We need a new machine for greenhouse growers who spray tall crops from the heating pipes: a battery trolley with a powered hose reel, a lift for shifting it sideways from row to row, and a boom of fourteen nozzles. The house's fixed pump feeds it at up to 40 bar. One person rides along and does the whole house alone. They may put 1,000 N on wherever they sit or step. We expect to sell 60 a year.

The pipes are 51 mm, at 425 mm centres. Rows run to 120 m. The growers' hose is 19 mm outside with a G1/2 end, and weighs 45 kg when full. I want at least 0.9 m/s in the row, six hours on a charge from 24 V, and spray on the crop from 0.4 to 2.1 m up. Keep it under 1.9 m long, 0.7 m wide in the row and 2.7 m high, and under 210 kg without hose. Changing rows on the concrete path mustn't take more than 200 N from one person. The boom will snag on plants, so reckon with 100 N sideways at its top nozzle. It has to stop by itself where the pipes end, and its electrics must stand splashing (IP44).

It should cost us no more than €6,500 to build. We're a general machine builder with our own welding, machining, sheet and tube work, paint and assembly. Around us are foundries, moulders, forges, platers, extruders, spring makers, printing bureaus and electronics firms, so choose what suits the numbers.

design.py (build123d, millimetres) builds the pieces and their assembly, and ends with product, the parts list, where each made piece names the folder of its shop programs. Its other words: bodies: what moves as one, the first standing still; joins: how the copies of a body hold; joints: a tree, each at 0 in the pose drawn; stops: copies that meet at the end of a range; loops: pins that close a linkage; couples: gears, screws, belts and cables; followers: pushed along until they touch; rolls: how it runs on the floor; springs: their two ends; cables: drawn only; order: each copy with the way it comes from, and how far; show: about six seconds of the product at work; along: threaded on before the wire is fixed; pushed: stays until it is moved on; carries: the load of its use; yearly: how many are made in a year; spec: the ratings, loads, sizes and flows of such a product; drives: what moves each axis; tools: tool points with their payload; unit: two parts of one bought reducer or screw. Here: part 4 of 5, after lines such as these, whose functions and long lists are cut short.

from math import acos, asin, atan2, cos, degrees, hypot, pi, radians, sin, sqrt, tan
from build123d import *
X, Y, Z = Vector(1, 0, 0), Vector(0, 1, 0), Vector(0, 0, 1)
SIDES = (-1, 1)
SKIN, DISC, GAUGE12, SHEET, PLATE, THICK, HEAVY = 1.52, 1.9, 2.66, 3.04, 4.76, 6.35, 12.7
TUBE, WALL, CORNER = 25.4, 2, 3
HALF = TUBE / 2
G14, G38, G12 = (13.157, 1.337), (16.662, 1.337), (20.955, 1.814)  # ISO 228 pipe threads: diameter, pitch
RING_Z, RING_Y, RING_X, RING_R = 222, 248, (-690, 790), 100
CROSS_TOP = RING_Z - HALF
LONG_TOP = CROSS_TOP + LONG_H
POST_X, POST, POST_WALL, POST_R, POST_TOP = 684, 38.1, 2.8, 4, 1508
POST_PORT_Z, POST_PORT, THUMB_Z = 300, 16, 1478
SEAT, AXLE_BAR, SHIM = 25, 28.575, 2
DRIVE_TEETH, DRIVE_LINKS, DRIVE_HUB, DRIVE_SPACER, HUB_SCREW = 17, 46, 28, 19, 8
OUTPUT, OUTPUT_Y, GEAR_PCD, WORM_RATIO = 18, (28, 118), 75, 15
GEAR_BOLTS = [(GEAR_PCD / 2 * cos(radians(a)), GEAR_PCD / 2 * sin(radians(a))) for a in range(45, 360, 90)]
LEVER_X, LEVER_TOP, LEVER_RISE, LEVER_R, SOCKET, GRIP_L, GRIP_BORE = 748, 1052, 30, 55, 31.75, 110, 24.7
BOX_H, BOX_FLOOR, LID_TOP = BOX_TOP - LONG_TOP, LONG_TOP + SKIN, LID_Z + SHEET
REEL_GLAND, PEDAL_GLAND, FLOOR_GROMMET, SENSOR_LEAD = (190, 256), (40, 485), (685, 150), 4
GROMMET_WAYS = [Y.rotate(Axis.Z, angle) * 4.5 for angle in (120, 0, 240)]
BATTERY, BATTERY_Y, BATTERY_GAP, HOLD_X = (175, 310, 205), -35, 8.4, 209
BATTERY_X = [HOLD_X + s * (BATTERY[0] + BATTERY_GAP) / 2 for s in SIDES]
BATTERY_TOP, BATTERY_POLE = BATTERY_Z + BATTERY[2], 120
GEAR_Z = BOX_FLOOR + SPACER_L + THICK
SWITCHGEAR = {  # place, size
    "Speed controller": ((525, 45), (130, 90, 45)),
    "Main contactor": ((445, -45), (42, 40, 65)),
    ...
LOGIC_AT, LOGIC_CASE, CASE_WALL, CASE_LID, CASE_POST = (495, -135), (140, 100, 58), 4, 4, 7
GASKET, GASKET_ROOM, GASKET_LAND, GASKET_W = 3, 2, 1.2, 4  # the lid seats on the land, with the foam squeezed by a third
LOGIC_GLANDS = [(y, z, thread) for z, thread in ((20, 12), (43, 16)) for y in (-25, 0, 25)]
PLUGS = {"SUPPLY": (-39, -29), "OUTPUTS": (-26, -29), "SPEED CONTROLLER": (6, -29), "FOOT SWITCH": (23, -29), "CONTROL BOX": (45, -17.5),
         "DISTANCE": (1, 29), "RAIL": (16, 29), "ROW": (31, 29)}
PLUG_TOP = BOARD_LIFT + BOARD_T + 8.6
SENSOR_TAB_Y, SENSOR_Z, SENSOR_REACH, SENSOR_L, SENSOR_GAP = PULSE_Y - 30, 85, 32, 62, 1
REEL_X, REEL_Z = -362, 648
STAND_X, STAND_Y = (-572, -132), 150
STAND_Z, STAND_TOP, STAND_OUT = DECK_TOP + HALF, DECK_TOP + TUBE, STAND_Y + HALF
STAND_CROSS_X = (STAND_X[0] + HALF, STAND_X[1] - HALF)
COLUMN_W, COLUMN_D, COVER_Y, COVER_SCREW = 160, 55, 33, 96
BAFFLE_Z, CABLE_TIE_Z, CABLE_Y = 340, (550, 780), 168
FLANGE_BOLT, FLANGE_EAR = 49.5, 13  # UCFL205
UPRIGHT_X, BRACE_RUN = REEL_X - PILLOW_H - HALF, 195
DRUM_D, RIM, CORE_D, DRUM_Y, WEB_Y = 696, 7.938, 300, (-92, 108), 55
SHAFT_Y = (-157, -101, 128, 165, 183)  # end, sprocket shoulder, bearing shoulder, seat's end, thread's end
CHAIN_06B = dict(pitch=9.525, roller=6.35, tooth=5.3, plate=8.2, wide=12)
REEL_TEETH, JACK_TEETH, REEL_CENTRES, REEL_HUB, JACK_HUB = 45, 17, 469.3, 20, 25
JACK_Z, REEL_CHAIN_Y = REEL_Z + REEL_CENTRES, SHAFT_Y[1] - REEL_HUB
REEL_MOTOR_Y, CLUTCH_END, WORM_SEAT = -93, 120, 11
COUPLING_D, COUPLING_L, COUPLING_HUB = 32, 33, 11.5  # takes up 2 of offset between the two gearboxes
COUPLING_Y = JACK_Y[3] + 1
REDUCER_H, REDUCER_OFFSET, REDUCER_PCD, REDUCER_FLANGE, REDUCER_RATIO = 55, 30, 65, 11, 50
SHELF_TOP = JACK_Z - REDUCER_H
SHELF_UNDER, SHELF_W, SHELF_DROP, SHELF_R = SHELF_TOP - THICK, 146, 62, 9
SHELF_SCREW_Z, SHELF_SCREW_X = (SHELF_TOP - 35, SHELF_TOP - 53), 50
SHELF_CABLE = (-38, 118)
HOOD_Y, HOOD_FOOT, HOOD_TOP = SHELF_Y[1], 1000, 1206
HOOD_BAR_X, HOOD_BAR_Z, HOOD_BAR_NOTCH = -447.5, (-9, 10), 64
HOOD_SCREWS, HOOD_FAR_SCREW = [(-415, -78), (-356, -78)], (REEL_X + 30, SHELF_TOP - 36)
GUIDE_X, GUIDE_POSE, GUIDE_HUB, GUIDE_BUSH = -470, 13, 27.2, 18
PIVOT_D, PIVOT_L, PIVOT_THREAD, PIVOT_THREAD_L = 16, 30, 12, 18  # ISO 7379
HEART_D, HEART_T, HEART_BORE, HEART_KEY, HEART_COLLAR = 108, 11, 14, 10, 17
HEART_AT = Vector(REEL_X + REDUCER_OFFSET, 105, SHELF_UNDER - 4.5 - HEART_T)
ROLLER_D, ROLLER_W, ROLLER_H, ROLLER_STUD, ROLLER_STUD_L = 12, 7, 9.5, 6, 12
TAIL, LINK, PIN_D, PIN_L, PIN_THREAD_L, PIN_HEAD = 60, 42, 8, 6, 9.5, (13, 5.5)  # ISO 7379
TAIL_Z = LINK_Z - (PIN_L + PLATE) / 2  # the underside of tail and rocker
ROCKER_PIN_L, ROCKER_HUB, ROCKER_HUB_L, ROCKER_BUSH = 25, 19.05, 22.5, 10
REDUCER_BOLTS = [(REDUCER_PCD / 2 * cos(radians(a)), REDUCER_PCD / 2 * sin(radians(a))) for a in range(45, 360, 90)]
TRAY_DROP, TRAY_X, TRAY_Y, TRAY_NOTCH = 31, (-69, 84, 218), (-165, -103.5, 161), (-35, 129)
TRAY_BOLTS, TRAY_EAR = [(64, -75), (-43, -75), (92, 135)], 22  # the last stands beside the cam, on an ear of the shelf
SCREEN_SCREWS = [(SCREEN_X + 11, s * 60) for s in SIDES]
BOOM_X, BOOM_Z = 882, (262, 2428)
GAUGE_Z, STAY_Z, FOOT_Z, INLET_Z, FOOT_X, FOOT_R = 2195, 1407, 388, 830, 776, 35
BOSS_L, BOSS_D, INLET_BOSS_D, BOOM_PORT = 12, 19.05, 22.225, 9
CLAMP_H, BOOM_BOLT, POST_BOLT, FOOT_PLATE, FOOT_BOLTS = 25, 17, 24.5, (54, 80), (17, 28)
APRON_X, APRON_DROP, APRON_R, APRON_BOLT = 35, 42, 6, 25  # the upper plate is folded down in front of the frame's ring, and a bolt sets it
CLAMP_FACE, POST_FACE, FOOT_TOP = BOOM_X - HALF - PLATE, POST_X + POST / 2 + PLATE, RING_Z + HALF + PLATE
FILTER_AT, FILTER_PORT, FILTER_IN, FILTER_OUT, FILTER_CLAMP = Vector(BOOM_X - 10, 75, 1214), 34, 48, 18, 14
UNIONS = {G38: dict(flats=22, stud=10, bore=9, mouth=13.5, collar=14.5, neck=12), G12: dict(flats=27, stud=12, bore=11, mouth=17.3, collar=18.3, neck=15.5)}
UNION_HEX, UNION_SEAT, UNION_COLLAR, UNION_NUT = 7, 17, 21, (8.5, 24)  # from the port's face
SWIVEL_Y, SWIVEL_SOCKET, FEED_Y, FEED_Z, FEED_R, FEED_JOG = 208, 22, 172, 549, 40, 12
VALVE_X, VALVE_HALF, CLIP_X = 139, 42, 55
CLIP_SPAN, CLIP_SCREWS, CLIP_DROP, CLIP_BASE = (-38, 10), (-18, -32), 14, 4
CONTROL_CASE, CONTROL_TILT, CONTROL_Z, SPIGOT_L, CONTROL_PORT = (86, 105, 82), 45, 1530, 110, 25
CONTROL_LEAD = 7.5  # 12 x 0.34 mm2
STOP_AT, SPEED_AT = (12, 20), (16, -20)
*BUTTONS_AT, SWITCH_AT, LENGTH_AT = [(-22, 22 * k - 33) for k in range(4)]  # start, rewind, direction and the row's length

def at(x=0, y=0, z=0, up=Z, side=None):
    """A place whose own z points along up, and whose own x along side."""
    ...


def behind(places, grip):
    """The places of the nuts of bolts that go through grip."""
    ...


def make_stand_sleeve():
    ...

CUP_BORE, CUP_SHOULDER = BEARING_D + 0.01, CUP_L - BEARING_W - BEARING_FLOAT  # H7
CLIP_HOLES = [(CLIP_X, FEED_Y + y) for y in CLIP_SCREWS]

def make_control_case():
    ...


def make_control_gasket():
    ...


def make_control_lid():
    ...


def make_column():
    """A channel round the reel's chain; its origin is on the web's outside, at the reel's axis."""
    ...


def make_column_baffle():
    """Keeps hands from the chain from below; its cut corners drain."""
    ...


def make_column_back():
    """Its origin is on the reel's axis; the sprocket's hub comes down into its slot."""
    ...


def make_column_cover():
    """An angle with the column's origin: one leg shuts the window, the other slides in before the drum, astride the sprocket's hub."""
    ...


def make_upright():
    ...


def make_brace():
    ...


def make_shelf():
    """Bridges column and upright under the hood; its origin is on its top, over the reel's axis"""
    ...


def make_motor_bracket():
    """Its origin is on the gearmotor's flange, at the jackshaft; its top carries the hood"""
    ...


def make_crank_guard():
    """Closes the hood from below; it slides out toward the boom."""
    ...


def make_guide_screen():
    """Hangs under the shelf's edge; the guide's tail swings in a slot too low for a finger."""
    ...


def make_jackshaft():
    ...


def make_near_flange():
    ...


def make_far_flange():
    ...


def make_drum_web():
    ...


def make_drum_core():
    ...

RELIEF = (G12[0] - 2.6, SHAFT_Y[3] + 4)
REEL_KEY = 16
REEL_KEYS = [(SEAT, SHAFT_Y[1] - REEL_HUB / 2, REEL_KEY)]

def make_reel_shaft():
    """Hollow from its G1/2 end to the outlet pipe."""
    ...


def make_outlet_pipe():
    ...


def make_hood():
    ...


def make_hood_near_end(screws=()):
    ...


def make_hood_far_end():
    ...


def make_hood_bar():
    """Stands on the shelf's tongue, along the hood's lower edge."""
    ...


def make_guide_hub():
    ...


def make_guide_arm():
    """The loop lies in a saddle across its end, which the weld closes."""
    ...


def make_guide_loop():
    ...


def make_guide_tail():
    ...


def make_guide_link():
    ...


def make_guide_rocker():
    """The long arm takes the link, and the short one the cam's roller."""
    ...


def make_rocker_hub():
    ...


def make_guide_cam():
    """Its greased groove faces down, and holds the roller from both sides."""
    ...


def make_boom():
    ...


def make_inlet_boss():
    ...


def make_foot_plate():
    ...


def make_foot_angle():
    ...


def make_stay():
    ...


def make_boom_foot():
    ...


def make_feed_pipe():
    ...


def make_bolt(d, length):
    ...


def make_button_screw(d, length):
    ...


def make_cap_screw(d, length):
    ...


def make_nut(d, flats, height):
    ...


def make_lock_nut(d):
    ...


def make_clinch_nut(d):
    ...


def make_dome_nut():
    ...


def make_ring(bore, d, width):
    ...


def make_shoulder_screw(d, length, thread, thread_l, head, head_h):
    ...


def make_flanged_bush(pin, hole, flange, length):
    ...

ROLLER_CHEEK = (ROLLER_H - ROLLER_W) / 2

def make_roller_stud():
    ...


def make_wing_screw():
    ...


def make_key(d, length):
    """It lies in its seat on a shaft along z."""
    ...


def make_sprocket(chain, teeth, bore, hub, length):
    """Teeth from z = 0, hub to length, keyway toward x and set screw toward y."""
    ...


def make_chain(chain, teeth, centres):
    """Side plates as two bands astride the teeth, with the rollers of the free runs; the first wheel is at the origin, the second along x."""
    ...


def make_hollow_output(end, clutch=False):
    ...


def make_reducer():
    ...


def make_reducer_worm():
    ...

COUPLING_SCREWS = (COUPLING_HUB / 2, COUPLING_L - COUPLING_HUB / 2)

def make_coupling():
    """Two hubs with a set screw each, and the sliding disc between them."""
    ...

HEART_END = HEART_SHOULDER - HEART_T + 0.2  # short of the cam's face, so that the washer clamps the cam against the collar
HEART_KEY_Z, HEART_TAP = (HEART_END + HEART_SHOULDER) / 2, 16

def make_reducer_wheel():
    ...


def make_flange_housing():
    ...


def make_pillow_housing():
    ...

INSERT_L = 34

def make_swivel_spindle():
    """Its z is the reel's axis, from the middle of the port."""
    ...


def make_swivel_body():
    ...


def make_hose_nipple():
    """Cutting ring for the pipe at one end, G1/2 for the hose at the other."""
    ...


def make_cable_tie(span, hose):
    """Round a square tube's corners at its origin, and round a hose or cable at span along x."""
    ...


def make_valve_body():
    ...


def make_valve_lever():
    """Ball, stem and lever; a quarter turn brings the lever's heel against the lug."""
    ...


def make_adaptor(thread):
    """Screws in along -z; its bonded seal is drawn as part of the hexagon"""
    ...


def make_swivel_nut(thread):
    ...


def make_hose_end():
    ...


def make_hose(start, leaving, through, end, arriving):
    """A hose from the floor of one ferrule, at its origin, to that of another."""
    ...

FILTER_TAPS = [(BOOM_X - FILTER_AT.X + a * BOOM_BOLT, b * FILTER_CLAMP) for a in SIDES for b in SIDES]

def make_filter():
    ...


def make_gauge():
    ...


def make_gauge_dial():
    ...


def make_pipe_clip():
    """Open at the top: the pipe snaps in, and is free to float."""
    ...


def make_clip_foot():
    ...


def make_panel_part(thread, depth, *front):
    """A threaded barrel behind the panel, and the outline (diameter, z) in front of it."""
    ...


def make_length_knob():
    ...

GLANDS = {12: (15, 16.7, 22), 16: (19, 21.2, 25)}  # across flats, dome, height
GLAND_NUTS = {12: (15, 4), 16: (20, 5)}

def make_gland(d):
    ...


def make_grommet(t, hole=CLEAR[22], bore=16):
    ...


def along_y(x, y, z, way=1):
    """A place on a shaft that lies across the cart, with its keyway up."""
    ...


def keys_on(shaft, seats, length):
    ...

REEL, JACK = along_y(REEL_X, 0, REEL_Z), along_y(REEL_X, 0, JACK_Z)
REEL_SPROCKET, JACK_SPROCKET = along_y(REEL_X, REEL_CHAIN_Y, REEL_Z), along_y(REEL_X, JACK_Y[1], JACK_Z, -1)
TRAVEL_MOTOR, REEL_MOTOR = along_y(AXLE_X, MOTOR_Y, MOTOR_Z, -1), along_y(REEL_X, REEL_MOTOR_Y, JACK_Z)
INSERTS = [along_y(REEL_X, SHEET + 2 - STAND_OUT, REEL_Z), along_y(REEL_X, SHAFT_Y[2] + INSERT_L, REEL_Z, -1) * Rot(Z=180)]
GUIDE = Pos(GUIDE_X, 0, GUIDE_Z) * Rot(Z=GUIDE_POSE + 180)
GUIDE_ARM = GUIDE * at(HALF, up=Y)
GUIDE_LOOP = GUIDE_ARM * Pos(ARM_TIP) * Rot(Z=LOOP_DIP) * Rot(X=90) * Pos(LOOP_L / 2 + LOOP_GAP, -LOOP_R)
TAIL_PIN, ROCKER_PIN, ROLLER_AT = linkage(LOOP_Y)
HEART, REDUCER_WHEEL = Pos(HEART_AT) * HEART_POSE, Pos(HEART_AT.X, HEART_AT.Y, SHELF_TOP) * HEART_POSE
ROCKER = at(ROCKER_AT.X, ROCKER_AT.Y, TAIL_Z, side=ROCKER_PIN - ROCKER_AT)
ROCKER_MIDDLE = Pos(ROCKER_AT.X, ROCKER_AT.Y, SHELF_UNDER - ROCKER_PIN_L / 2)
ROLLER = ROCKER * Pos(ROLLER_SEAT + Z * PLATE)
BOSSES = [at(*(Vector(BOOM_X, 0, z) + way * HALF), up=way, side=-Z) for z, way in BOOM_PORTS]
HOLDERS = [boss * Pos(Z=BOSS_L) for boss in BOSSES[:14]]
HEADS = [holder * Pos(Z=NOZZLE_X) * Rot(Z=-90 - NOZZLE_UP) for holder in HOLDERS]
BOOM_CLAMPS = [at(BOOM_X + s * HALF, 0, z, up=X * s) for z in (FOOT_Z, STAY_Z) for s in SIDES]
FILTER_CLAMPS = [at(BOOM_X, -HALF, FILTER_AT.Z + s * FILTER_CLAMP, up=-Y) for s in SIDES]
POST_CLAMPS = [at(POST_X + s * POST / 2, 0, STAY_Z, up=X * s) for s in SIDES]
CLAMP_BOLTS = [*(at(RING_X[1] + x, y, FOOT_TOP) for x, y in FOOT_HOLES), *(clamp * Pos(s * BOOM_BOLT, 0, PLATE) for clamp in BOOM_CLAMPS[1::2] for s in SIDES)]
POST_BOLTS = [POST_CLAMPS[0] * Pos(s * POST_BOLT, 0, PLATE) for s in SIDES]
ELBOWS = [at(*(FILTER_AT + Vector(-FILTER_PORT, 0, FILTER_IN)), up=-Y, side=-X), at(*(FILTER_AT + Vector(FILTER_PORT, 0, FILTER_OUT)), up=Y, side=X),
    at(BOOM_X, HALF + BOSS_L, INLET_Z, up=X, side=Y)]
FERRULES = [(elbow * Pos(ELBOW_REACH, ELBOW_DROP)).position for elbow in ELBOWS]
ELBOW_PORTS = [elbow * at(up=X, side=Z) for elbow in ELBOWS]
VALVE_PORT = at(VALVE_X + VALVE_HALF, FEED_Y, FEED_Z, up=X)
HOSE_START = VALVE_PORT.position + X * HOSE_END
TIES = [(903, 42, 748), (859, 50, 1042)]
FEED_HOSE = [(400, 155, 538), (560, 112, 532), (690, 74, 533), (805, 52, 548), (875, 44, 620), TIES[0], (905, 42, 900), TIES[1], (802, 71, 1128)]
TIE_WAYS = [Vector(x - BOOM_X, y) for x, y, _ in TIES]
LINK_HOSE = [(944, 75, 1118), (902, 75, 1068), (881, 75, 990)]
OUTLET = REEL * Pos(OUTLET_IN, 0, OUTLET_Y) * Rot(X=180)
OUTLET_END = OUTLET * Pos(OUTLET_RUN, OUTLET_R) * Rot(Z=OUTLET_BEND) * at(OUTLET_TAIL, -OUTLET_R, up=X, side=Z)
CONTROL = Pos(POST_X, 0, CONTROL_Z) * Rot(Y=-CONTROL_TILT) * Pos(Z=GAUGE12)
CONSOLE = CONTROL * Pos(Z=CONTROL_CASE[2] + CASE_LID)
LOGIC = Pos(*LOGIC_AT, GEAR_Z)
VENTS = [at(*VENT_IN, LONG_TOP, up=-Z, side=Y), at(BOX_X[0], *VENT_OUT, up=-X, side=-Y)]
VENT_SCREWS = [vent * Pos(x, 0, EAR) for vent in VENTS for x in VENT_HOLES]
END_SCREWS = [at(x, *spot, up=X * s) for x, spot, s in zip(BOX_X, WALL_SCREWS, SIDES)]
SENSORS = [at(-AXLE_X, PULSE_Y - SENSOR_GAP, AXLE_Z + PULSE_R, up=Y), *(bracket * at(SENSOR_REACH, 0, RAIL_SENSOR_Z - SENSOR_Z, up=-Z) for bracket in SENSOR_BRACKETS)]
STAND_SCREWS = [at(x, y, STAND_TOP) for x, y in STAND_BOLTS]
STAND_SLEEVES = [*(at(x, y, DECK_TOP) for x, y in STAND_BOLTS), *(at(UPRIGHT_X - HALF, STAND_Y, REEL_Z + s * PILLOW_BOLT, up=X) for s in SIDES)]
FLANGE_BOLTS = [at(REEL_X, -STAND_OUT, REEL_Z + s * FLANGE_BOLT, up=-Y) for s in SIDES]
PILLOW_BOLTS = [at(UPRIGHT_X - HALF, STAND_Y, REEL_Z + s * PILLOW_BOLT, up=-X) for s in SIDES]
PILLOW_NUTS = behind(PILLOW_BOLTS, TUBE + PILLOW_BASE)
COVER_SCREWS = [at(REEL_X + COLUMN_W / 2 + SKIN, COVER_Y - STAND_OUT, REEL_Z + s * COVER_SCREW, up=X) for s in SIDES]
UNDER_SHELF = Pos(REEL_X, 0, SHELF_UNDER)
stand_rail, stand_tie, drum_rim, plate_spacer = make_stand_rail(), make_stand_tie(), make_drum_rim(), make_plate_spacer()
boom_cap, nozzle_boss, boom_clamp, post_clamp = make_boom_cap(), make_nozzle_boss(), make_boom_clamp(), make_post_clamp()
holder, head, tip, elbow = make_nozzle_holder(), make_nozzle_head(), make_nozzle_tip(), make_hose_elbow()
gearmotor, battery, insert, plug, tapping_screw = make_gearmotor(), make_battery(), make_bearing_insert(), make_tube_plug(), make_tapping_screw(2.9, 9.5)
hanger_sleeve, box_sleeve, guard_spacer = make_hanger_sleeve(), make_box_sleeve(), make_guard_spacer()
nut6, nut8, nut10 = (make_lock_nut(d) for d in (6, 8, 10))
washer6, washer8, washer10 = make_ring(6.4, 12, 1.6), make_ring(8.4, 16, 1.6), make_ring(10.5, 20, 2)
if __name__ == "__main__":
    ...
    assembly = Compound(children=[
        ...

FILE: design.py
        CONTROL * make_control_case(),  # Control case-1
        CONTROL * Pos(Z=CASE_WALL) * make_gland(16),  # Control gland-1
        behind([CONTROL], 0)[0] * make_nut(16, *GLAND_NUTS[16]),  # Control gland nut-1
        at(POST_X, POST_WALL - POST / 2, POST_PORT_Z, up=-Y) * make_grommet(POST_WALL, POST_PORT, CONTROL_LEAD + 1.5),  # Post grommet-1
        CONTROL * Pos(Z=CONTROL_CASE[2] - GASKET_ROOM) * make_control_gasket(),  # Control gasket-1
        CONTROL * Pos(Z=CONTROL_CASE[2]) * make_control_lid(),  # Control lid-1
        CONSOLE * Pos(*STOP_AT) * make_panel_part(22, 45, (29, 0), (29, 7), (20, 8), (20, 14), (34, 15), (34, 22), (28, 27), (14, 29)),  # Stop button-1
        CONSOLE * Pos(*SPEED_AT) * make_panel_part(22, 35, (28, 0), (28, 4), (22, 5), (20, 19), (17, 20)),  # Speed knob-1
        CONSOLE * Pos(*SWITCH_AT) * make_panel_part(12, 25, (15, 0), (15, 2), (4, 3), (5, 12)),  # Direction switch-1
        CONSOLE * Pos(*LENGTH_AT) * make_length_knob(),  # Row length knob-1
        *[CONSOLE * Pos(*spot) * make_panel_part(12, 22, (15, 0), (14, 2), (9, 2), (9, 3.5)) for spot in BUTTONS_AT],  # Push button
        *[CONSOLE * at(*spot, -CASE_LID, up=-Z) * make_nut(22, 27, 5) for spot in (STOP_AT, SPEED_AT)],  # Panel nut
        *[CONSOLE * at(*spot, -CASE_LID, up=-Z) * make_nut(12, 15, 3) for spot in (SWITCH_AT, *BUTTONS_AT, LENGTH_AT)],  # Switch nut
        at(POST_X + SOCKET / 2, 0, THUMB_Z, up=X, side=Z) * make_wing_screw(),  # Thumb screw-1
        # Reel stand
        *[at(STAND_X[0] + TUBE, s * STAND_Y, STAND_Z, up=X) * stand_rail for s in SIDES],  # Stand rail
        *[at(x, 0, STAND_Z, up=Y) * stand_tie for x in STAND_CROSS_X],  # Stand tie
        Pos(REEL_X, -STAND_OUT, REEL_Z) * make_column(),  # Column-1
        Pos(REEL_X, SHEET - STAND_OUT, BAFFLE_Z) * make_column_baffle(),  # Column baffle-1
        at(REEL_X, COLUMN_D + SKIN - STAND_OUT, REEL_Z, up=-Y) * make_column_back(),  # Column back-1
        Pos(REEL_X, -STAND_OUT, REEL_Z) * make_column_cover(),  # Column cover-1
        *[place * make_button_screw(5, 8) for place in COVER_SCREWS],  # Cover screw
        *[place * make_clinch_nut(5) for place in behind(COVER_SCREWS, SKIN + SHEET)],  # Clinch nut
        Pos(UPRIGHT_X, STAND_Y, STAND_TOP) * make_upright(),  # Upright-1
        at(UPRIGHT_X + HALF + BRACE_RUN / 2, STAND_Y, STAND_TOP + BRACE_RUN / 2, up=Z - X, side=X + Z) * make_brace(),  # Brace-1
        *[place * make_stand_sleeve() for place in STAND_SLEEVES],  # Stand sleeve
        *[place * make_bolt(10, 60) for place in STAND_SCREWS],  # Stand bolt
        *[place * nut10 for place in behind(STAND_SCREWS, STAND_TOP - CROSS_TOP)],  # Stand nut
        # Drum
        REEL * make_reel_shaft(),  # Reel shaft-1
        REEL * Pos(Z=DRUM_Y[0] - DISC) * make_near_flange(),  # Near flange-1
        REEL * Pos(Z=DRUM_Y[1]) * make_far_flange(),  # Far flange-1
        REEL * Pos(Z=DRUM_Y[0]) * make_drum_core(),  # Drum core-1
        REEL * Pos(Z=WEB_Y) * make_drum_web(),  # Drum web-1
        *[REEL * Pos(Z=y + s * DISC / 2) * drum_rim for y, s in zip(DRUM_Y, SIDES)],  # Drum rim
        OUTLET * make_outlet_pipe(),  # Outlet pipe-1
        OUTLET_END * make_hose_nipple(),  # Hose nipple-1
        REEL_SPROCKET * make_sprocket(CHAIN_06B, REEL_TEETH, SEAT, 50, REEL_HUB),  # Reel sprocket-1
        keys_on(REEL, REEL_KEYS, REEL_KEY)[0] * make_key(SEAT, REEL_KEY),  # Reel key-1
        along_y(REEL_X, SHEET - STAND_OUT, REEL_Z) * make_flange_housing(),  # Flange bearing-1
        INSERTS[0] * insert,  # Flange bearing insert-1
        at(REEL_X, STAND_Y, REEL_Z, up=Y) * make_pillow_housing(),  # Pillow block-1
        INSERTS[1] * insert,  # Pillow block insert-1
        *[place * make_bolt(14, 35) for place in FLANGE_BOLTS],  # Flange bolt
        *[place * make_lock_nut(14) for place in behind(FLANGE_BOLTS, SHEET + FLANGE_EAR)],  # Flange nut
        *[place * Pos(Z=2) * make_bolt(10, 60) for place in PILLOW_BOLTS],  # Pillow bolt
        *[place * washer10 for place in PILLOW_BOLTS + PILLOW_NUTS],  # Pillow washer
        *[place * Pos(Z=2) * nut10 for place in PILLOW_NUTS],  # Pillow nut
        # Reel drive
        Pos(REEL_X, 0, SHELF_TOP) * make_shelf(),  # Shelf-1
        Pos(REEL_X, REEL_MOTOR_Y, JACK_Z) * make_motor_bracket(),  # Motor bracket-1
        at(HOOD_BAR_X, 0, SHELF_TOP, up=X) * make_hood_bar(),  # Hood bar-1
        *[at(REEL_X + s * SHELF_SCREW_X, -STAND_OUT, SHELF_SCREW_Z[0], up=-Y) * make_button_screw(6, 10) for s in SIDES],  # Shelf screw
        *[at(UPRIGHT_X, STAND_OUT - WALL, z, up=-Y) * make_button_screw(6, 8) for z in SHELF_SCREW_Z],  # Upright screw
        UNDER_SHELF * Pos(*SHELF_CABLE) * make_grommet(THICK),  # Shelf grommet-1
        *[at(UPRIGHT_X, STAND_Y, z, side=Y) * make_cable_tie(CABLE_Y - STAND_Y, 4.2) for z in CABLE_TIE_Z],  # Upright tie
        REEL_MOTOR * gearmotor,  # Reel gearmotor-1
        REEL_MOTOR * make_hollow_output(CLUTCH_END, clutch=True),  # Slip clutch-1
        JACK * make_jackshaft(),  # Jackshaft-1
        JACK_SPROCKET * make_sprocket(CHAIN_06B, JACK_TEETH, OUTPUT, 38, JACK_HUB),  # Jack sprocket-1
        along_y(REEL_X, REEL_CHAIN_Y + CHAIN_06B["tooth"] / 2, REEL_Z) * make_chain(CHAIN_06B, (REEL_TEETH, JACK_TEETH), REEL_CENTRES),  # Reel chain-1
        # Hose guide and hood
        Pos(HEART_AT.X, HEART_AT.Y, SHELF_TOP) * make_reducer(),  # Guide reducer-1
        JACK * make_reducer_worm(),  # Reducer worm-1
        REDUCER_WHEEL * make_reducer_wheel(),  # Reducer wheel-1
        JACK * Pos(Z=COUPLING_Y) * make_coupling(),  # Coupling-1
        *[at(HEART_AT.X + x, HEART_AT.Y + y, SHELF_UNDER, up=-Z) * make_button_screw(6, 16) for x, y in REDUCER_BOLTS],  # Reducer screw
        HEART * make_guide_cam(),  # Guide cam-1
        REDUCER_WHEEL * Pos(Z=HEART_KEY_Z) * make_key(HEART_BORE, HEART_KEY),  # Cam key-1
        HEART * at(up=-Z) * make_ring(6.4, 18, 1.6),  # Cam washer-1
        HEART * at(z=-1.6, up=-Z) * make_button_screw(6, 12),  # Cam screw-1
        ROCKER * make_guide_rocker(),  # Guide rocker-1
        ROCKER_MIDDLE * make_rocker_hub(),  # Rocker hub-1
        *[ROCKER_MIDDLE * at(z=s * ROCKER_HUB_L / 2, up=Z * s) * make_flanged_bush(PIN_D, ROCKER_BUSH, 15, 10) for s in SIDES],  # Rocker bush
        ROCKER_MIDDLE * at(z=-ROCKER_PIN_L / 2, up=-Z) * make_shoulder_screw(PIN_D, ROCKER_PIN_L, 6, PIN_THREAD_L, *PIN_HEAD),  # Rocker pivot-1
        ROLLER * make_roller_stud(),  # Roller stud-1
        ROLLER * Pos(Z=ROLLER_CHEEK) * make_ring(ROLLER_STUD + 2.04, ROLLER_D, ROLLER_W),  # Cam roller-1
        behind([ROLLER], PLATE)[0] * washer6,  # Roller washer-1
        behind([ROLLER], PLATE + 1.6)[0] * make_nut(6, 10, 5.2),  # Roller nut-1
        at(*ROCKER_PIN, side=TAIL_PIN - ROCKER_PIN) * make_guide_link(),  # Guide link-1
        *[at(*(pin - Z * PIN_L), up=-Z) * make_shoulder_screw(PIN_D, PIN_L, 6, PIN_THREAD_L, *PIN_HEAD) for pin in (ROCKER_PIN, TAIL_PIN)],  # Link pin
        GUIDE * make_guide_hub(),  # Guide hub-1
        GUIDE_ARM * make_guide_arm(),  # Guide arm-1
        GUIDE_LOOP * make_guide_loop(),  # Guide loop-1
        Pos(TAIL_PIN.X, TAIL_PIN.Y, TAIL_Z) * Rot(Z=GUIDE_POSE) * make_guide_tail(),  # Guide tail-1
        *[GUIDE * at(z=s * GUIDE_HUB / 2, up=Z * s) * make_flanged_bush(PIVOT_D, GUIDE_BUSH, 24, 12) for s in SIDES],  # Guide bush
        at(GUIDE_X, 0, SHELF_UNDER - PIVOT_L, up=-Z) * make_shoulder_screw(PIVOT_D, PIVOT_L, PIVOT_THREAD, PIVOT_THREAD_L, 24, 11),  # Guide pivot-1
        Pos(GUIDE_X, 0, SHELF_TOP) * make_dome_nut(),  # Pivot nut-1
        UNDER_SHELF * make_guide_screen(),  # Guide screen-1
        *[UNDER_SHELF * at(x, y, -SKIN, up=-Z) * make_button_screw(6, 8) for x, y in SCREEN_SCREWS],  # Screen screw
        UNDER_SHELF * Pos(Z=-TRAY_DROP) * make_crank_guard(),  # Crank guard-1
        *[UNDER_SHELF * Pos(x, y, -TRAY_DROP) * guard_spacer for x, y in TRAY_BOLTS],  # Guard spacer
        *[UNDER_SHELF * at(x, y, -TRAY_DROP - DISC, up=-Z) * make_bolt(6, 40) for x, y in TRAY_BOLTS],  # Guard bolt
        Pos(REEL_X, 0, HOOD_TOP) * make_hood(),  # Hood-1
        at(REEL_X, -HOOD_Y, HOOD_TOP, up=-Y) * make_hood_near_end(),  # Hood near end-1
        at(REEL_X, HOOD_Y + SKIN, HOOD_TOP, up=-Y) * make_hood_far_end(),  # Hood far end-1
        *[Pos(x, y, HOOD_TOP) * make_cap_screw(6, 8) for x, y in HOOD_SCREWS],  # Hood screw
        at(HOOD_FAR_SCREW[0], HOOD_Y + SKIN, HOOD_FAR_SCREW[1], up=Y) * make_button_screw(5, 8),  # Hood end screw-1
        # Boom
        Pos(BOOM_X, 0, BOOM_Z[0]) * make_boom(),  # Boom-1
        *[at(BOOM_X, 0, z, up=Z * s) * boom_cap for z, s in zip(BOOM_Z, SIDES)],  # Boom cap
        *[place * nozzle_boss for place in BOSSES[:15]],  # Nozzle boss
        BOSSES[15] * make_inlet_boss(),  # Inlet boss-1
        *[place * holder for place in HOLDERS],  # Nozzle holder
        *[place * head for place in HEADS],  # Nozzle head
        *[place * at(28, up=X) * tip for place in HEADS],  # Nozzle tip
        BOSSES[14] * Pos(Z=BOSS_L) * make_gauge(),  # Pressure gauge-1
        BOSSES[14] * Pos(Z=BOSS_L + 51) * make_gauge_dial(),  # Gauge dial-1
        *[place * boom_clamp for place in BOOM_CLAMPS + FILTER_CLAMPS],  # Boom clamp
        *[place * post_clamp for place in POST_CLAMPS],  # Post clamp
        at(RING_X[1], 0, RING_Z - HALF, up=-Z) * make_foot_plate(),  # Foot plate-1
        Pos(RING_X[1], 0, RING_Z + HALF) * make_foot_angle(),  # Foot angle-1
        at(RING_X[1] + HALF + APRON_BOLT, 0, RING_Z, up=X) * make_bolt(6, APRON_BOLT),  # Foot bolt-1
        at(POST_FACE, 0, STAY_Z, up=X) * make_stay(),  # Stay-1
        at(FOOT_X, 0, FOOT_TOP, up=Y, side=Z) * make_boom_foot(),  # Boom foot-1
        *[place * make_bolt(6, 45) for place in CLAMP_BOLTS],  # Clamp bolt
        *[place * make_bolt(6, 60) for place in POST_BOLTS],  # Post bolt
        *[place * nut6 for place in behind(CLAMP_BOLTS, TUBE + 2 * PLATE) + behind(POST_BOLTS, POST + 2 * PLATE)],  # Clamp nut
        # Feed line
        REEL * Pos(Z=SWIVEL_Y) * make_swivel_spindle(),  # Swivel spindle-1
        REEL * Pos(Z=SWIVEL_Y) * make_swivel_body(),  # Swivel body-1
        at(REEL_X, SWIVEL_Y, REEL_Z - SWIVEL_SOCKET, up=-Y, side=-Z) * make_feed_pipe(),  # Feed pipe-1
        Pos(CLIP_X, FEED_Y, LID_TOP) * make_clip_foot(),  # Clip foot-1
        Pos(CLIP_X, FEED_Y, FEED_Z) * make_pipe_clip(),  # Pipe clip-1
        *[Pos(x, y, FEED_Z - CLIP_DROP + CLIP_BASE) * make_cap_screw(4, 30) for x, y in CLIP_HOLES],  # Clip screw
        Pos(VALVE_X, FEED_Y, FEED_Z) * make_valve_body(),  # Ball valve-1
        Pos(VALVE_X, FEED_Y, FEED_Z) * make_valve_lever(),  # Valve lever-1
        VALVE_PORT * make_adaptor(G12),  # Valve adaptor-1
        VALVE_PORT * make_hose_end(),  # Hose end-1
        VALVE_PORT * make_swivel_nut(G12),  # Hose end nut-1
        Pos(HOSE_START) * make_hose(HOSE_START, X, FEED_HOSE, FERRULES[0], Z),  # Feed hose-1

        Pos(FILTER_AT) * make_filter(),  # Filter-1
        *[clamp * Pos(s * BOOM_BOLT, 0, PLATE) * make_bolt(6, 40) for clamp in FILTER_CLAMPS for s in SIDES],  # Filter bolt
        *[place * make_adaptor(G38) for place in ELBOW_PORTS],  # Hose adaptor
        *[place * elbow for place in ELBOWS],  # Hose elbow
        *[place * make_swivel_nut(G38) for place in ELBOW_PORTS],  # Hose elbow nut
        Pos(FERRULES[1]) * make_hose(FERRULES[1], -Z, LINK_HOSE, FERRULES[2], -Z),  # Link hose-1
        at(BOOM_X, 0, TIES[0][2], side=TIE_WAYS[0]) * make_cable_tie(TIE_WAYS[0].length, 10),  # Lower tie-1
        at(BOOM_X, 0, TIES[1][2], side=TIE_WAYS[1]) * make_cable_tie(TIE_WAYS[1].length, 13.5),  # Upper tie-1
    ])


# ======== Product
BLACK, TEAL, ZINC, STAINLESS, BRASS, PALE = "#18191b paint", "#24797b paint", "zinc steel", "stainless steel", "#96683f paint", "#cfcdc0 plastic"
S235, S355, DC01, V2A, C45 = "mild steel S235", "structural steel S355", "steel DC01", "stainless steel 304", "steel C45"
POM, PA6, ALU, FOAM, EPDM = "acetal (POM)", "PA6", "aluminium 5052-H32", "foam", "rubber EPDM"
MADE = {
    (S235, BLACK): [
        "Ring half", "Cross member", "Lift cross member", "Drive cross member", "Long member", "Frame sleeve", "Box sleeve", "Hanger sleeve", "Wheel bracket", "Drive bracket",
        "Motor plate", "Post foot", "Post", "Sensor tab", "Sensor bracket", "Spring anchor", "Fork plate", "Spring lug", "Hanger", "Tie bar", "Control spigot", "Control bracket", "Drum rim",
        "Catch cross member", "Deck bearer", "Catch hub", "Catch pedal", "Guide rocker", "Rocker hub",
    ],
    (S355, BLACK): ["Near lift shaft", "Far lift shaft", "Stop dog", "Lever hub", "Lever", "Catch cam", "Lift catch"],
    (DC01, BLACK): ["Guard face", "Guard band", "Meter panel", "Battery tray", "Near flange", "Far flange", "Drum core", "Drum web", "Crank guard", "Guide screen"],
    (S235, TEAL): ["Stand rail", "Stand tie", "Stand sleeve", "Column", "Column baffle", "Upright", "Brace", "Shelf", "Motor bracket", "Guide hub", "Guide arm", "Guide loop", "Guide tail", "Hood bar"],
    (DC01, TEAL): ["Box shell", "Box front", "Box back", "Motor tray", "Motor cowl", "Column back", "Column cover", "Hood", "Hood near end", "Hood far end"],
    (S235, ZINC): ["Bearing cup", "Axle spacer", "Pulse wheel", "Wheel sleeve", "Tie sleeve", "Hold down", "Plate spacer", "Guard spacer", "Guide link", "Catch pivot"],
    (C45, ZINC): ["Idle axle", "Drive axle", "Motor shaft", "Jackshaft", "Guide cam"],
    (V2A, STAINLESS): ["Reel shaft", "Outlet pipe", "Boom", "Boom cap", "Nozzle boss", "Inlet boss", "Boom clamp", "Post clamp", "Foot plate", "Foot angle", "Stay", "Boom foot", "Feed pipe"],
    (ALU, "aluminium"): ["Deck", "Box lid", "Electrical plate"],
    ("aluminium 6063-T6", "aluminium"): ["Lid bearer"],
    (POM, "#e8e6dc plastic"): ["Lift bush"],
    (PA6, "#1a1a1b plastic"): ["Drive wheel"],
    ("TPU", "black rubber"): ["Drive tyre"],
    (EPDM, "black rubber"): ["Lid gasket"],
    ("PA12", PALE): ["Logic case", "Logic lid", "Control case", "Control lid"],
    (FOAM, "black rubber"): ["Logic gasket", "Control gasket"],
    ("spring steel", "blackened steel"): ["Lift spring"],
    ("FR4", "green plastic"): ["Logic board"],
}
# Set screws, link pins, the roller's nut and all screws in tapped holes go in with medium thread locker; pipe threads without a bonded seal get thread sealant.
STANDARD = {
    "ISO4017 M6x16": ["Gearmotor screw"], "ISO4017 M6x25": ["Foot bolt"], "ISO4017 M6x40": ["Filter bolt", "Guard bolt"], "ISO4017 M6x45": ["Clamp bolt"], "ISO4017 M6x60": ["Post bolt"],
    "ISO4017 M8x45": ["Hanger bolt"], "ISO4017 M8x50": ["Plate bolt"], "ISO4017 M8x60": ["Wheel bolt"], "ISO4017 M8x70": ["Tie bolt"],
    "ISO4017 M10x20": ["Hub bolt"], "ISO4017 M10x45": ["Lever bolt"], "ISO4017 M10x60": ["Stand bolt", "Pillow bolt"], "ISO4017 M10x70": ["Catch bolt"], "ISO4017 M14x35": ["Flange bolt"],
    "ISO7380 M4x8": ["Panel screw", "Vent screw"], "ISO7380 M4x10": ["Switchgear screw", "Case screw"], "ISO7380 M5x8": ["Cover screw", "Hood end screw", "Wall screw"],
    "ISO7380 M5x10": ["Lid screw"],
    "ISO7380 M6x8": ["Guard screw", "Upright screw", "Screen screw"], "ISO7380 M6x10": ["Shelf screw"], "ISO7380 M6x12": ["Cam screw"], "ISO7380 M6x16": ["Reducer screw"],
    "ISO4762 M4x30": ["Clip screw"], "ISO4762 M6x8": ["Hood screw"],
    "ISO4026 M6x6": ["Collar set screw"], "ISO4026 M6x10": ["Hub set screw"], "ROD M8x260": ["Battery rod"], "ISO2338 6x16": ["Cup dowel"],
    "TAPPING 2.9x9.5": ["Board screw"], "TAPPING 2.9x13": ["Case lid screw"], "TAPPING 4.8x13": ["Deck screw"],
    "ISO7040 M6": ["Clamp nut"], "ISO7040 M8": ["Hanger nut", "Wheel nut", "Battery nut", "Plate nut"], "ISO7040 M10": ["Lever nut", "Stand nut", "Pillow nut", "Catch nut"],
    "ISO7040 M14": ["Flange nut"], "ISO4032 M6": ["Roller nut"], "ISO4035 M12x1": ["Sensor nut"], "DIN1587 M12": ["Pivot nut"],
    "CLINCH M4": ["Small clinch nut", "Panel clinch nut", "Vent clinch nut"], "CLINCH M5": ["Clinch nut", "Wall clinch nut"],
    "ISO7089 M6": ["Gearmotor washer", "Roller washer"], "ISO7089 M8": ["Tie washer", "Hanger washer"], "ISO7089 M10": ["Pillow washer", "Catch washer"],
    "BEARING 6005": ["Axle bearing outer", "Axle bearing inner"], "GLAND M12": ["Logic gland", "Pedal gland"], "GLAND M16": ["Reel gland", "Harness gland", "Control gland"],
}


def male(size, start, end):
    return {"male": True, "d": size[0], "pitch": size[1], "from": start, "to": end}


def female(size, start, end):
    return {**male(size, start, end), "male": False}


def bought(name, material, finish, grams, *threads, **more):
    return {"bought": name, "material": material, "finish": finish, "grams": grams, **({"threads": list(threads)} if threads else {}), **more}


def hub_thread(z, bore, hub):
    return female(M6, (0, bore / 2, z), (0, hub / 2, z))


def panel_part(name, finish, grams, size=(22, 1.5)):
    return bought(name, "PA6", finish, grams, male(size, (0, 0, 0), (0, 0, -16)))


def adaptor(size, thread, grams):
    ends = male(thread, (0, 0, 0), (0, 0, -UNIONS[thread]["stud"])), male(thread, (0, 0, UNION_HEX), (0, 0, UNION_SEAT))
    return bought(f"male adaptor {size} x {size}, 60 degree cone seat, with bonded seal", V2A, STAINLESS, grams, *ends)


def copies(name, count, first=1):
    return [f"{name}-{k}" for k in range(first, first + count)]


def ones(*names):
    return [f"{name}-1" for name in names]


def joined(kind, these, those):
    """Joins two lists pair by pair, or a list to one copy."""
    return [[a, b, kind] for a, b in zip(these, [those] * len(these) if isinstance(those, str) else those)]


def put(names, way=None, travel=None, **more):
    return {"put": [names] if isinstance(names, str) else names, **({"from": list(way), "travel": travel} if travel else {}), **more}


def put_each(names, places, travel, way=Z):
    """Steps for copies that each come in along their own axis; those that come the same way go in together."""
    steps = {}
    for name, place in zip(names, places):
        steps.setdefault(tuple(round(v, 4) + 0 for v in (place * Pos(way)).position - place.position), []).append(name)
    return [put(together, direction, travel) for direction, together in steps.items()]


def hinge(name, on, moves, point, axis, **more):
    return {"name": name, "type": "hinge", "on": on, "moves": moves, "at": list(point), "axis": list(axis), **more}


def cable(d, colour, start, leaving, *through, arriving):
    points = [Vector(p) for p in (start, *through)]
    ways = [Vector(leaving), *((c - b).normalized() + (b - a).normalized() for a, b, c in zip(points, points[1:], points[2:])), Vector(arriving)]
    return {"d": d, "finish": f"{colour} rubber", "through": [["frame", list(p), list(w.normalized())] for p, w in zip(points, ways)]}


def stud(name, s):
    (x, y), size = SWITCHGEAR[name]
    return (x + s * size[0] / 4, y, GEAR_Z + size[2] + 10)


def pole(k, s):
    return (BATTERY_X[k], BATTERY_Y + s * BATTERY_POLE, BATTERY_TOP + 20)


def from_logic(plug, k, d, *through, arriving):
    """A lead from one of the board's plugs, out through the case's gland k."""
    (u, v), (y, z, _), wall = PLUGS[plug], LOGIC_GLANDS[k], LOGIC_CASE[0] / 2
    inside = [(u, v, PLUG_TOP), ((2 * u + wall - 12) / 3, (2 * v + y) / 3, 38), *((x, y, z) for x in (wall - 10, wall, wall + 26))]
    start, *way = [(LOGIC * Pos(point)).position for point in inside]
    return cable(d, "black", start, Z, *way, *through, arriving=arriving)


def through_floor(k):
    return [Vector(*FLOOR_GROMMET, LONG_TOP + z) + GROMMET_WAYS[k] for z in (30, 8, 0, -6)]


def console_wire(spot, depth, k, cores):
    """Core k of those that go to one control, on from where the lead is stripped above its gland."""
    aside = X.rotate(Axis.Z, 360 * k / cores)
    start = (CONTROL * Pos(aside * 2 + Z * STRIPPED)).position
    end = (CONSOLE * Pos(Vector(*spot, -depth) + aside * 3.5)).position
    return cable(1.5, ("blue", "grey", "red", "white")[k], start, (Z - X).normalized() + (end - start).normalized(), end, arriving=Z - X)


def under_deck(y, end):
    """A run under the far long member, and on over the cross members beside it."""
    return [(625, y + 60, 204), (600, y + 30, 201), (570, y + 4, 205), *((x, y, CROSS_TOP + 3) for x in range(520, end - 1, -50))]


def sensor_end(k):
    return (SENSORS[k] * Pos(Z=-SENSOR_L)).position


STRIPPED = CASE_WALL + GLANDS[16][2]
CONTROLS = [(STOP_AT, 45, 4), (SPEED_AT, 35, 3), (SWITCH_AT, 25, 3), (LENGTH_AT, 25, 3), *((spot, 22, 2) for spot in BUTTONS_AT)]  # place, depth, cores
M6, M12F, M30 = (6, 1), (12, 1), (30, 1.5)
TRAVEL_UNIT = f"DC gear motor 24 V 300 W, 200 rpm, {WORM_RATIO}:1, size 040, with spring-applied brake 24 V 10 W, adjustable to 1 N m, with hand release and release switch"
REEL_UNIT = f"DC gear motor 24 V 250 W, 200 rpm, {WORM_RATIO}:1, size 040, with built-in friction torque limiter"
REDUCER_UNIT, SWIVEL_UNIT, VALVE_UNIT = "worm reducer gearbox size 030, 50:1, input shaft 11", "right-angle hose swivel G1/2, FKM seals, 100 bar", "ball valve G1/2 with cutting ring, PTFE seats, 63 bar"
HOLDER_UNIT, GAUGE_UNIT, CLIP_UNIT = "swivel nozzle holder G1/4 with anti-drip check, 40 bar", "pressure gauge 63 mm G1/4, 0 to 60 bar", "snap-in pipe clip 16 mm with side foot, polypropylene"
FLANGE_UNIT, PILLOW_UNIT, HOSE = "flange bearing unit UCFL205, sealed", "pillow block bearing unit UCP205, sealed", "reinforced spray hose 12 x 19 NBR, 80 bar"
END_UNIT, ELBOW_UNIT = "crimp hose fitting G1/2, straight, 60 degree cone with swivel nut", "crimp hose fitting G3/8, 90 degrees, 60 degree cone with swivel nut"
ROLLER_UNIT = "stud cam follower 12 x 7, needle bearing, hardened, stud M6 x 12"
MOTOR_THREADS = [female(M6, (x, y, 0), (x, y, 8)) for x, y in GEAR_BOLTS]
UNITS = {
    "Travel gearmotor": bought(TRAVEL_UNIT, "aluminium", "#3b4046 paint", 6200, *MOTOR_THREADS),
    "Travel output": bought(TRAVEL_UNIT, "steel", "steel", 300, hub_thread(OUTPUT_Y[1] - 6, OUTPUT, 30)),
    "Reel gearmotor": bought(REEL_UNIT, "aluminium", "#3b4046 paint", 5200, *MOTOR_THREADS),
    "Slip clutch": bought(REEL_UNIT, "steel", "steel", 370, hub_thread(CLUTCH_END - 6, OUTPUT, 30)),
    "Guide reducer": bought(REDUCER_UNIT, "aluminium", "aluminium", 850, *(female(M6, (x, y, 0), (x, y, REDUCER_FLANGE)) for x, y in REDUCER_BOLTS)),
    "Reducer worm": bought(REDUCER_UNIT, "steel", "steel", 170),
    "Reducer wheel": bought(REDUCER_UNIT, "steel", "steel", 260, female(M6, (0, 0, HEART_END), (0, 0, HEART_END + HEART_TAP))),
    "Axle sprocket": bought(f"sprocket 08B-1, {DRIVE_TEETH} teeth, bore 25", "steel", "blackened steel", 380, hub_thread(DRIVE_HUB - HUB_SCREW, SEAT, 50)),
    "Motor sprocket": bought(f"sprocket 08B-1, {DRIVE_TEETH} teeth, bore 18", "steel", "blackened steel", 350, hub_thread(DRIVE_HUB - HUB_SCREW, OUTPUT, 43)),
    "Reel sprocket": bought("sprocket 06B-1, 45 teeth, bore 25", "steel", "blackened steel", 740, hub_thread(REEL_HUB - HUB_SCREW, SEAT, 50)),
    "Jack sprocket": bought("sprocket 06B-1, 17 teeth, bore 18", "steel", "blackened steel", 200, hub_thread(JACK_HUB - HUB_SCREW, OUTPUT, 38)),
    "Travel chain": bought("roller chain 08B-1, 46 links", "steel", "blackened steel", 400),
    "Reel chain": bought("roller chain 06B-1, 130 links", "steel", "blackened steel", 500),
    "Wheel key": bought("parallel key DIN 6885 A 8x7x40", "steel", "steel", 17),
    "Axle sprocket key": bought("parallel key DIN 6885 A 8x7x20", "steel", "steel", 8),
    "Reel key": bought("parallel key DIN 6885 A 8x7x16", "steel", "steel", 6),
    "Output key": bought("parallel key DIN 6885 A 6x6x50", "steel", "steel", 14),
    "Sprocket key": bought("parallel key DIN 6885 A 6x6x20", "steel", "steel", 5),
    "Cam key": bought("parallel key DIN 6885 A 5x5x10", "steel", "steel", 2),
    "Cam washer": bought("large washer ISO 7093 M6, 6.4 x 18 x 1.6", "steel", ZINC, 3),
    "Roller stud": bought(ROLLER_UNIT, "steel", "steel", 7, male(M6, (0, 0, -ROLLER_STUD_L / 2), (0, 0, -ROLLER_STUD_L))),
    "Cam roller": bought(ROLLER_UNIT, "steel", "steel", 3),
    "Coupling": bought("Oldham coupling 32 x 33, bores 11, 4.5 N m", "aluminium", "aluminium", 50, *(hub_thread(z, WORM_SEAT, COUPLING_D) for z in COUPLING_SCREWS)),
    "Cup shim": bought("slotted shim 50 x 50 x 1, slot 11, from a set of 0.2 to 2", V2A, STAINLESS, 17),
    "Axle shim": bought("shim ring 25x32x2", "steel", "steel", 5),
    "Hub washer": bought("wedge lock washer pair M10, DIN 25201", "steel", ZINC, 2),
    "Thumb nut": {"bought": "ISO4032 M6", "finish": BLACK},
    "Flange bearing": bought(FLANGE_UNIT, "cast iron", "#2b4a38 paint", 480),
    "Flange bearing insert": bought(FLANGE_UNIT, "steel", "steel", 140, hub_thread(INSERT_L - 5, SEAT, 36)),
    "Pillow block": bought(PILLOW_UNIT, "cast iron", BLACK, 650),
    "Pillow block insert": bought(PILLOW_UNIT, "steel", "steel", 140, hub_thread(INSERT_L - 5, SEAT, 36)),
    "Side wheel": bought("nylon wheel 100 x 35, plain bore, 150 kg", "PA6", "#e6dfc4 plastic", 200),
    "Lever grip": bought("handle grip for 25 mm tube", "rubber", "black rubber", 25),
    "Tube plug": bought("ribbed plug for 25 mm square tube", "LDPE", "black plastic", 2, flexible=True),
    "Long member plug": bought("ribbed plug for 38 x 19 mm tube", "LDPE", "black plastic", 2, flexible=True),
    "Bearer plug": bought("ribbed plug for 19 mm square tube", "LDPE", "black plastic", 1, flexible=True),
    "Shaft plug": bought("ribbed plug for 25 mm round tube", "LDPE", "black plastic", 1, flexible=True),
    "Guide bush": bought("flanged plain bush 16x18x12", "acetal (POM)", "#d9d2a0 plastic", 1),
    "Guide pivot": bought("shoulder screw ISO 7379 16x30 M12", "steel", ZINC, 98, male((PIVOT_THREAD, 1.75), (0, 0, -PIVOT_L), (0, 0, -PIVOT_L - PIVOT_THREAD_L))),
    "Link pin": bought("shoulder screw ISO 7379 8x6 M6", "steel", ZINC, 10, male(M6, (0, 0, -PIN_L), (0, 0, -PIN_L - PIN_THREAD_L))),
    "Rocker bush": bought("flanged plain bush 8x10x10", "acetal (POM)", "#d9d2a0 plastic", 0.5),
    "Rocker pivot": bought("shoulder screw ISO 7379 8x25 M6", "steel", ZINC, 17, male(M6, (0, 0, -ROCKER_PIN_L), (0, 0, -ROCKER_PIN_L - PIN_THREAD_L))),
    "Thumb screw": bought("wing screw DIN 316 M6x14", "steel", "blackened steel", 12, male(M6, (0, 0, 0), (0, 0, 14))),
    "Battery": bought("lead-acid traction battery 12 V 80 Ah, sealed", "PP", "#2f3236 plastic", 23000),
    "Speed controller": bought("reversing DC motor speed controller 24 V 50 A with regenerative braking, leaves the motor free when unpowered", "aluminium", "#27354f paint", 650),
    "Main contactor": bought("sealed contactor 24 V coil, 80 A", "PA6", "black plastic", 350),
    "Reel controller": bought("four-quadrant DC motor controller 24 V 20 A with torque control, brakes the motor also when unpowered", "aluminium", "#27354f paint", 280),
    "Main fuse": bought("bolt-down fuse 50 A in its holder", "PA6", "#a02820 plastic", 60),
    "Reel fuse": bought("blade fuse 25 A in its holder", "PA6", "black plastic", 25),
    "Control fuse": bought("blade fuse 3 A in its holder", "PA6", "black plastic", 25),
    "Minus busbar": bought("insulated two-stud busbar 100 A", "PA6", "black plastic", 45),
    "Battery meter": panel_part("battery meter 24 V, 22 mm mounting", "#d5d6d0 plastic", 45),
    "Charging socket": panel_part("charging socket 24 V 15 A with cap and fuse", "black plastic", 35),
    "Isolator": panel_part("battery isolator switch 24 V 100 A", "#5a2a26 plastic", 110),
    "Control switch": panel_part("rotary on-off switch 22 mm, 24 V 6 A, IP65", "black plastic", 35),
    "Brake release": panel_part("pull knob with release wire, 12 mm, holds when turned, IP65", "#a52a26 plastic", 60, M12F),
    "Stop button": panel_part("emergency stop button 22 mm, 2 NC, 24 V 6 A", "#a52a26 plastic", 60),
    "Speed knob": panel_part("potentiometer 10k with knob, 22 mm", "black plastic", 35),
    "Direction switch": panel_part("sealed toggle switch on-off-on, 24 V 2 A", "chrome", 20, M12F),
    "Row length knob": panel_part("sealed potentiometer 10k with pointer knob, 12 mm", "#b9bbb8 plastic", 15, M12F),
    "Push button": panel_part("sealed push button 12 mm, 24 V 2 A", "#b9bbb8 plastic", 8, M12F),
    "Panel nut": bought("panel nut M22x1.5", "PA6", "black plastic", 2, female((22, 1.5), (0, 0, 0), (0, 0, 5))),
    **dict.fromkeys(("Switch nut", "Release nut"), bought("panel nut M12x1", "brass", "nickel", 2, female(M12F, (0, 0, 0), (0, 0, 3)))),
    **dict.fromkeys(("Gland nut", "Harness gland nut", "Control gland nut"), bought("gland lock nut M16x1.5", "PA6", "black plastic", 1, female((16, 1.5), (0, 0, 0), (0, 0, 5)))),
    **dict.fromkeys(("Logic gland nut", "Pedal gland nut"), bought("gland lock nut M12x1.5", "PA6", "black plastic", 1, female((12, 1.5), (0, 0, 0), (0, 0, 4)))),
    "Vent": bought("louvre vent 124 x 48 with stainless screen, 14 cm2 free, IP44", "ASA", "black plastic", 35),
    "Floor grommet": bought("cable grommet for three leads of 4, 22.5 x 1.5", EPDM, "black rubber", 4),
    "Post grommet": bought("cable grommet 9 x 16 x 2.8", EPDM, "black rubber", 2),
    "Shelf grommet": bought("cable grommet 16 x 22.5 x 6.4", "rubber EPDM", "black rubber", 4),
    "Proximity sensor": bought("inductive proximity sensor M12, flush, 2 mm range, 24 V, IP67", "brass", "nickel", 30, male(M12F, (0, 0, 0), (0, 0, -SENSOR_L))),
    "Rail sensor": bought("inductive proximity sensor M30, 40 mm range, 24 V, IP67", "brass", "nickel", 130, male(M30, (0, 0, 0), (0, 0, -SENSOR_L))),
    "Rail sensor nut": bought("sensor nut M30x1.5", "brass", "nickel", 17, female(M30, (0, 0, 0), (0, 0, 5))),
    "Foot switch": bought("foot switch, 2 NO, 24 V 2 A, IP65", "steel", "#3a3a3e paint", 260),
    "Swivel spindle": bought(SWIVEL_UNIT, V2A, STAINLESS, 120, female(G12, (0, 0, RELIEF[1] - SWIVEL_Y), (0, 0, SHAFT_Y[4] - SWIVEL_Y))),
    "Swivel body": bought(SWIVEL_UNIT, V2A, STAINLESS, 260),
    "Hose nipple": bought("cutting-ring adaptor 5/8 in to G1/2 female", V2A, STAINLESS, 90, female(G12, (0, 0, 22), (0, 0, 8))),
    "Pipe clip": bought(CLIP_UNIT, "PP", "black plastic", 6),
    "Clip foot": bought("riser block for a 16 mm pipe clip", "PP", "black plastic", 10),
    "Ball valve": bought(VALVE_UNIT, "brass", "nickel", 230, female(G12, (VALVE_HALF, 0, 0), (VALVE_HALF - 13, 0, 0))),
    "Valve lever": bought(VALVE_UNIT, V2A, "#a8322c paint", 60),
    "Valve adaptor": adaptor("G1/2", G12, 55),
    "Hose adaptor": adaptor("G3/8", G38, 35),
    "Hose end": bought(END_UNIT, V2A, STAINLESS, 55),
    "Hose end nut": bought(END_UNIT, V2A, STAINLESS, 38, female(G12, (0, 0, UNION_NUT[0]), (0, 0, UNION_COLLAR))),
    "Hose elbow": bought(ELBOW_UNIT, V2A, STAINLESS, 62),
    "Hose elbow nut": bought(ELBOW_UNIT, V2A, STAINLESS, 27, female(G38, (0, 0, UNION_NUT[0]), (0, 0, UNION_COLLAR))),
    "Feed hose": bought(HOSE + ", blue", "rubber NBR", "#4a6580 rubber", 330, flexible=True),
    "Link hose": bought(HOSE + ", dark", "rubber NBR", "#232a3a rubber", 80, flexible=True),
    "Lower tie": bought("cable tie 4.8 x 200", "PA6", "black plastic", 1, flexible=True),
    "Upper tie": bought("cable tie 4.8 x 250", "PA6", "black plastic", 1, flexible=True),
    "Upright tie": bought("cable tie 4.8 x 160", "PA6", "black plastic", 1, flexible=True),
    "Filter": bought("line filter G3/8, 80 mesh, 50 bar", "brass", BRASS, 1300, *(female(M6, (x, HALF - FILTER_AT.Y, z), (x, HALF - FILTER_AT.Y + 14, z)) for x, z in FILTER_TAPS),
                     *(female(G38, (s * FILTER_PORT, 0, z), (s * (FILTER_PORT - 12), 0, z)) for s, z in zip(SIDES, (FILTER_IN, FILTER_OUT)))),
    "Nozzle holder": bought(HOLDER_UNIT, "brass", BRASS, 130, male(G14, (0, 0, 0), (0, 0, -9))),
    "Nozzle head": bought(HOLDER_UNIT, "brass", BRASS, 55, male(G38, (18, 0, 0), (28, 0, 0))),
    "Nozzle tip": bought("flat fan nozzle 80 degrees, 1.5 L/min at 20 bar, ceramic tip with strainer and cap nut G3/8", "brass", "#8b7a66 paint", 22, female(G38, (0, 0, -9), (0, 0, 0))),
    "Pressure gauge": bought(GAUGE_UNIT, V2A, STAINLESS, 200, male(G14, (0, 0, 0), (0, 0, -9))),
    "Gauge dial": bought(GAUGE_UNIT, "aluminium", "white paint", 8),
}
TAPPED = {
    "Bearing cup": [female((10, 1.5), (0, 0, 0), (0, 0, CUP_SHOULDER - 1))],
    "Nozzle boss": [female(G14, (0, 0, BOSS_L), (0, 0, 0))],
    "Inlet boss": [female(G38, (0, 0, BOSS_L), (0, 0, 0))],
    "Reel shaft": [male(G12, (0, 0, RELIEF[1]), (0, 0, SHAFT_Y[4]))],
}
PIECES = {
    **{name: {"folder": name.lower().replace(" ", "_"), "material": material, "finish": finish, **({"threads": TAPPED[name]} if name in TAPPED else {})}
       for (material, finish), names in MADE.items() for name in names},
    "Idle wheel": {"folder": "rail_wheel", "material": POM, "finish": "#5d574c plastic"},
    "Catch sleeve": {"folder": "stand_sleeve", "material": S235, "finish": BLACK},
    **{name: {"bought": size, **({"finish": ZINC} if size.startswith(("ISO", "TAPPING", "DIN")) else {})} for size, names in STANDARD.items() for name in names},
    **UNITS,
}

LIFT_MEMBERS = ones("Lift cross member", "Catch cross member")
CROSS_MEMBERS = [*copies("Cross member", 3), *LIFT_MEMBERS, "Drive cross member-1"]
AXLE_BRACKETS = [*copies("Wheel bracket", 3), "Drive bracket-1"]
DRUM = [*ones("Reel shaft", "Drum web", "Drum core", "Near flange", "Far flange", "Outlet pipe"), *copies("Drum rim", 2)]
GUIDE_PIECES = ones("Guide hub", "Guide arm", "Guide loop", "Guide tail")


def lift_body(k):
    return [*copies("Fork plate", 4, 4 * k - 3), *copies("Wheel sleeve", 2, 2 * k - 1), *copies("Wheel nut", 2, 2 * k - 1), *copies("Shaft plug", 2, 2 * k - 1),
        *(f"{name}-{k}" for name in ("Wheel bolt", "Tie bolt", "Tie sleeve", "Tie washer"))]


def axle_body(k):
    return [name for piece in ("Wheel key", "Axle bearing inner", "Axle shim") for name in copies(piece, 2, 2 * k - 1)]


def axle_steps(k, wheels, before, after):
    """An axle with its keys, wheels, bearings, which go on warm, and cups; before and after are the steps round the wheels."""
    ends = list(zip((2 * k - 1, 2 * k), (-Y, Y)))
    return [*before, put(copies("Wheel key", 2, 2 * k - 1), Z, 10), *(put(wheel, way, 130) for wheel, (_, way) in zip(wheels, ends)), *after,
            *(step for n, way in ends for step in (put(f"Axle shim-{n}", way, 20), put([f"Axle bearing inner-{n}", f"Axle bearing outer-{n}"], way, 20), put(f"@cup {n}", way, 30)))]


def lift_steps(k, shaft, extra):
    """A lift shaft with its forks, then its wheels and hangers."""
    ends = list(zip((2 * k - 1, 2 * k), (-X, X)))
    return [put(shaft), put(extra, -X, 850), put(copies("Fork plate", 2, 4 * k - 3), -X, 100), put(copies("Fork plate", 2, 4 * k - 1), X, 160),
            put([f"@side wheel {n}" for n, _ in ends], -Z, 120), put([f"Wheel bolt-{k}", f"Tie bolt-{k}"], -X, 75), put(f"Wheel nut-{2 * k - 1}", X, 15), put(f"Tie sleeve-{k}", X, 25),
            *(step for n, way in ends for step in (put(f"@hanger {n}", way, 100), put(f"Shaft plug-{n}", way, 15)))]


def group(name, *steps):
    return {"group": name, "steps": list(steps)}


REEL_END_BOLTS, BOX_END_BOLTS = (1, 2, 5, 6), (3, 4, 7, 8)
ORDER = [
    group(
        "frame",
        put("Ring half-1"), put("Ring half-2", -X, 30), put(CROSS_MEMBERS, -Z, 40), put([*copies("Hanger sleeve", 8), "Catch sleeve-1"], X, 30),
        put([*copies("Long member", 2), *copies("Deck bearer", 2)], Z, 40), put([*copies("Frame sleeve", 4), *copies("Box sleeve", 6)], Z, 25), put(AXLE_BRACKETS, -Z, 40),
        put(ones("Motor plate", "Post foot"), Z, 40), put("Post-1", Z, 40), put("Thumb nut-1", X, 10),
        put([*ones("Sensor tab", "Spring anchor"), *copies("Sensor bracket", 3)], -Z, 40),
    ),
    put("@frame"),
    put(copies("Tube plug", 8)[::2], -Y, 20), put(copies("Tube plug", 8)[1::2], Y, 20), put(copies("Long member plug", 2), X, 20),
    put(copies("Bearer plug", 2), path=[[-10.5, 0, 0], [0, 0, 30]]), put(copies("Bearer plug", 2, 3), X, 20),
    put("Deck-1", Z, 40), put(copies("Deck screw", 4), Z, 20),
    # The box comes down over the post, and takes the travel gearmotor, the batteries and the electrics
    group("box front", put("Box front-1"), put(copies("Clinch nut", 2), -Z, 10), put([*copies("Vent clinch nut", 2, 3), "Wall clinch nut-1"], X, 10)),
    group("box back", put("Box back-1"), put(copies("Clinch nut", 2, 3), -Z, 10), put([*copies("Panel clinch nut", 4), "Wall clinch nut-2"], -X, 10)),
    group(
        "box",
        put("Box shell-1"), put(copies("Vent clinch nut", 2), Z, 10), put("@box front", -X, 40), put("@box back", X, 80), put("Motor tray-1", -Z, 25), put("Motor cowl-1", Y, 30),
        *put_each(copies("Vent", 2), VENTS, 10), *put_each([*copies("Vent screw", 4), *copies("Wall screw", 2)], VENT_SCREWS + END_SCREWS, 12),
        put("Floor grommet-1", Z, 10), put("Reel gland-1", -X, 15), put("Gland nut-1", X, 12), put("Brake release-1", -X, 20), put("Release nut-1", X, 20), put("Pedal gland-1", X, 15), put("Pedal gland nut-1", path=[[-100, 0, 0], [0, 0, 60]]),
    ),
    put("@box", Z, 1300), put("Post grommet-1", -Y, 10),
    put("Meter panel-1", X, 10), put(copies("Panel screw", 4), X, 12),
    put(ones("Battery meter", "Charging socket", "Isolator", "Control switch"), X, 45), put(copies("Panel nut", 4), path=[[-100, 0, 0], [0, 0, 140]]),
    put(ones("Travel gearmotor", "Travel output"), path=[[0, 0, 8], [0, -54, 0], [0, 0, 300]]),
    put(copies("Gearmotor washer", 4), Y, 10), put(copies("Gearmotor screw", 4), Y, 25),
    group("motor shaft", put("Motor shaft-1"), put(ones("Output key", "Sprocket key"), Z, 10), put("Motor sprocket-1", Y, 35), put("Hub set screw-3", -X, 20)),
    put("@motor shaft", Y, 170), put("Collar set screw-1", -X, 12),
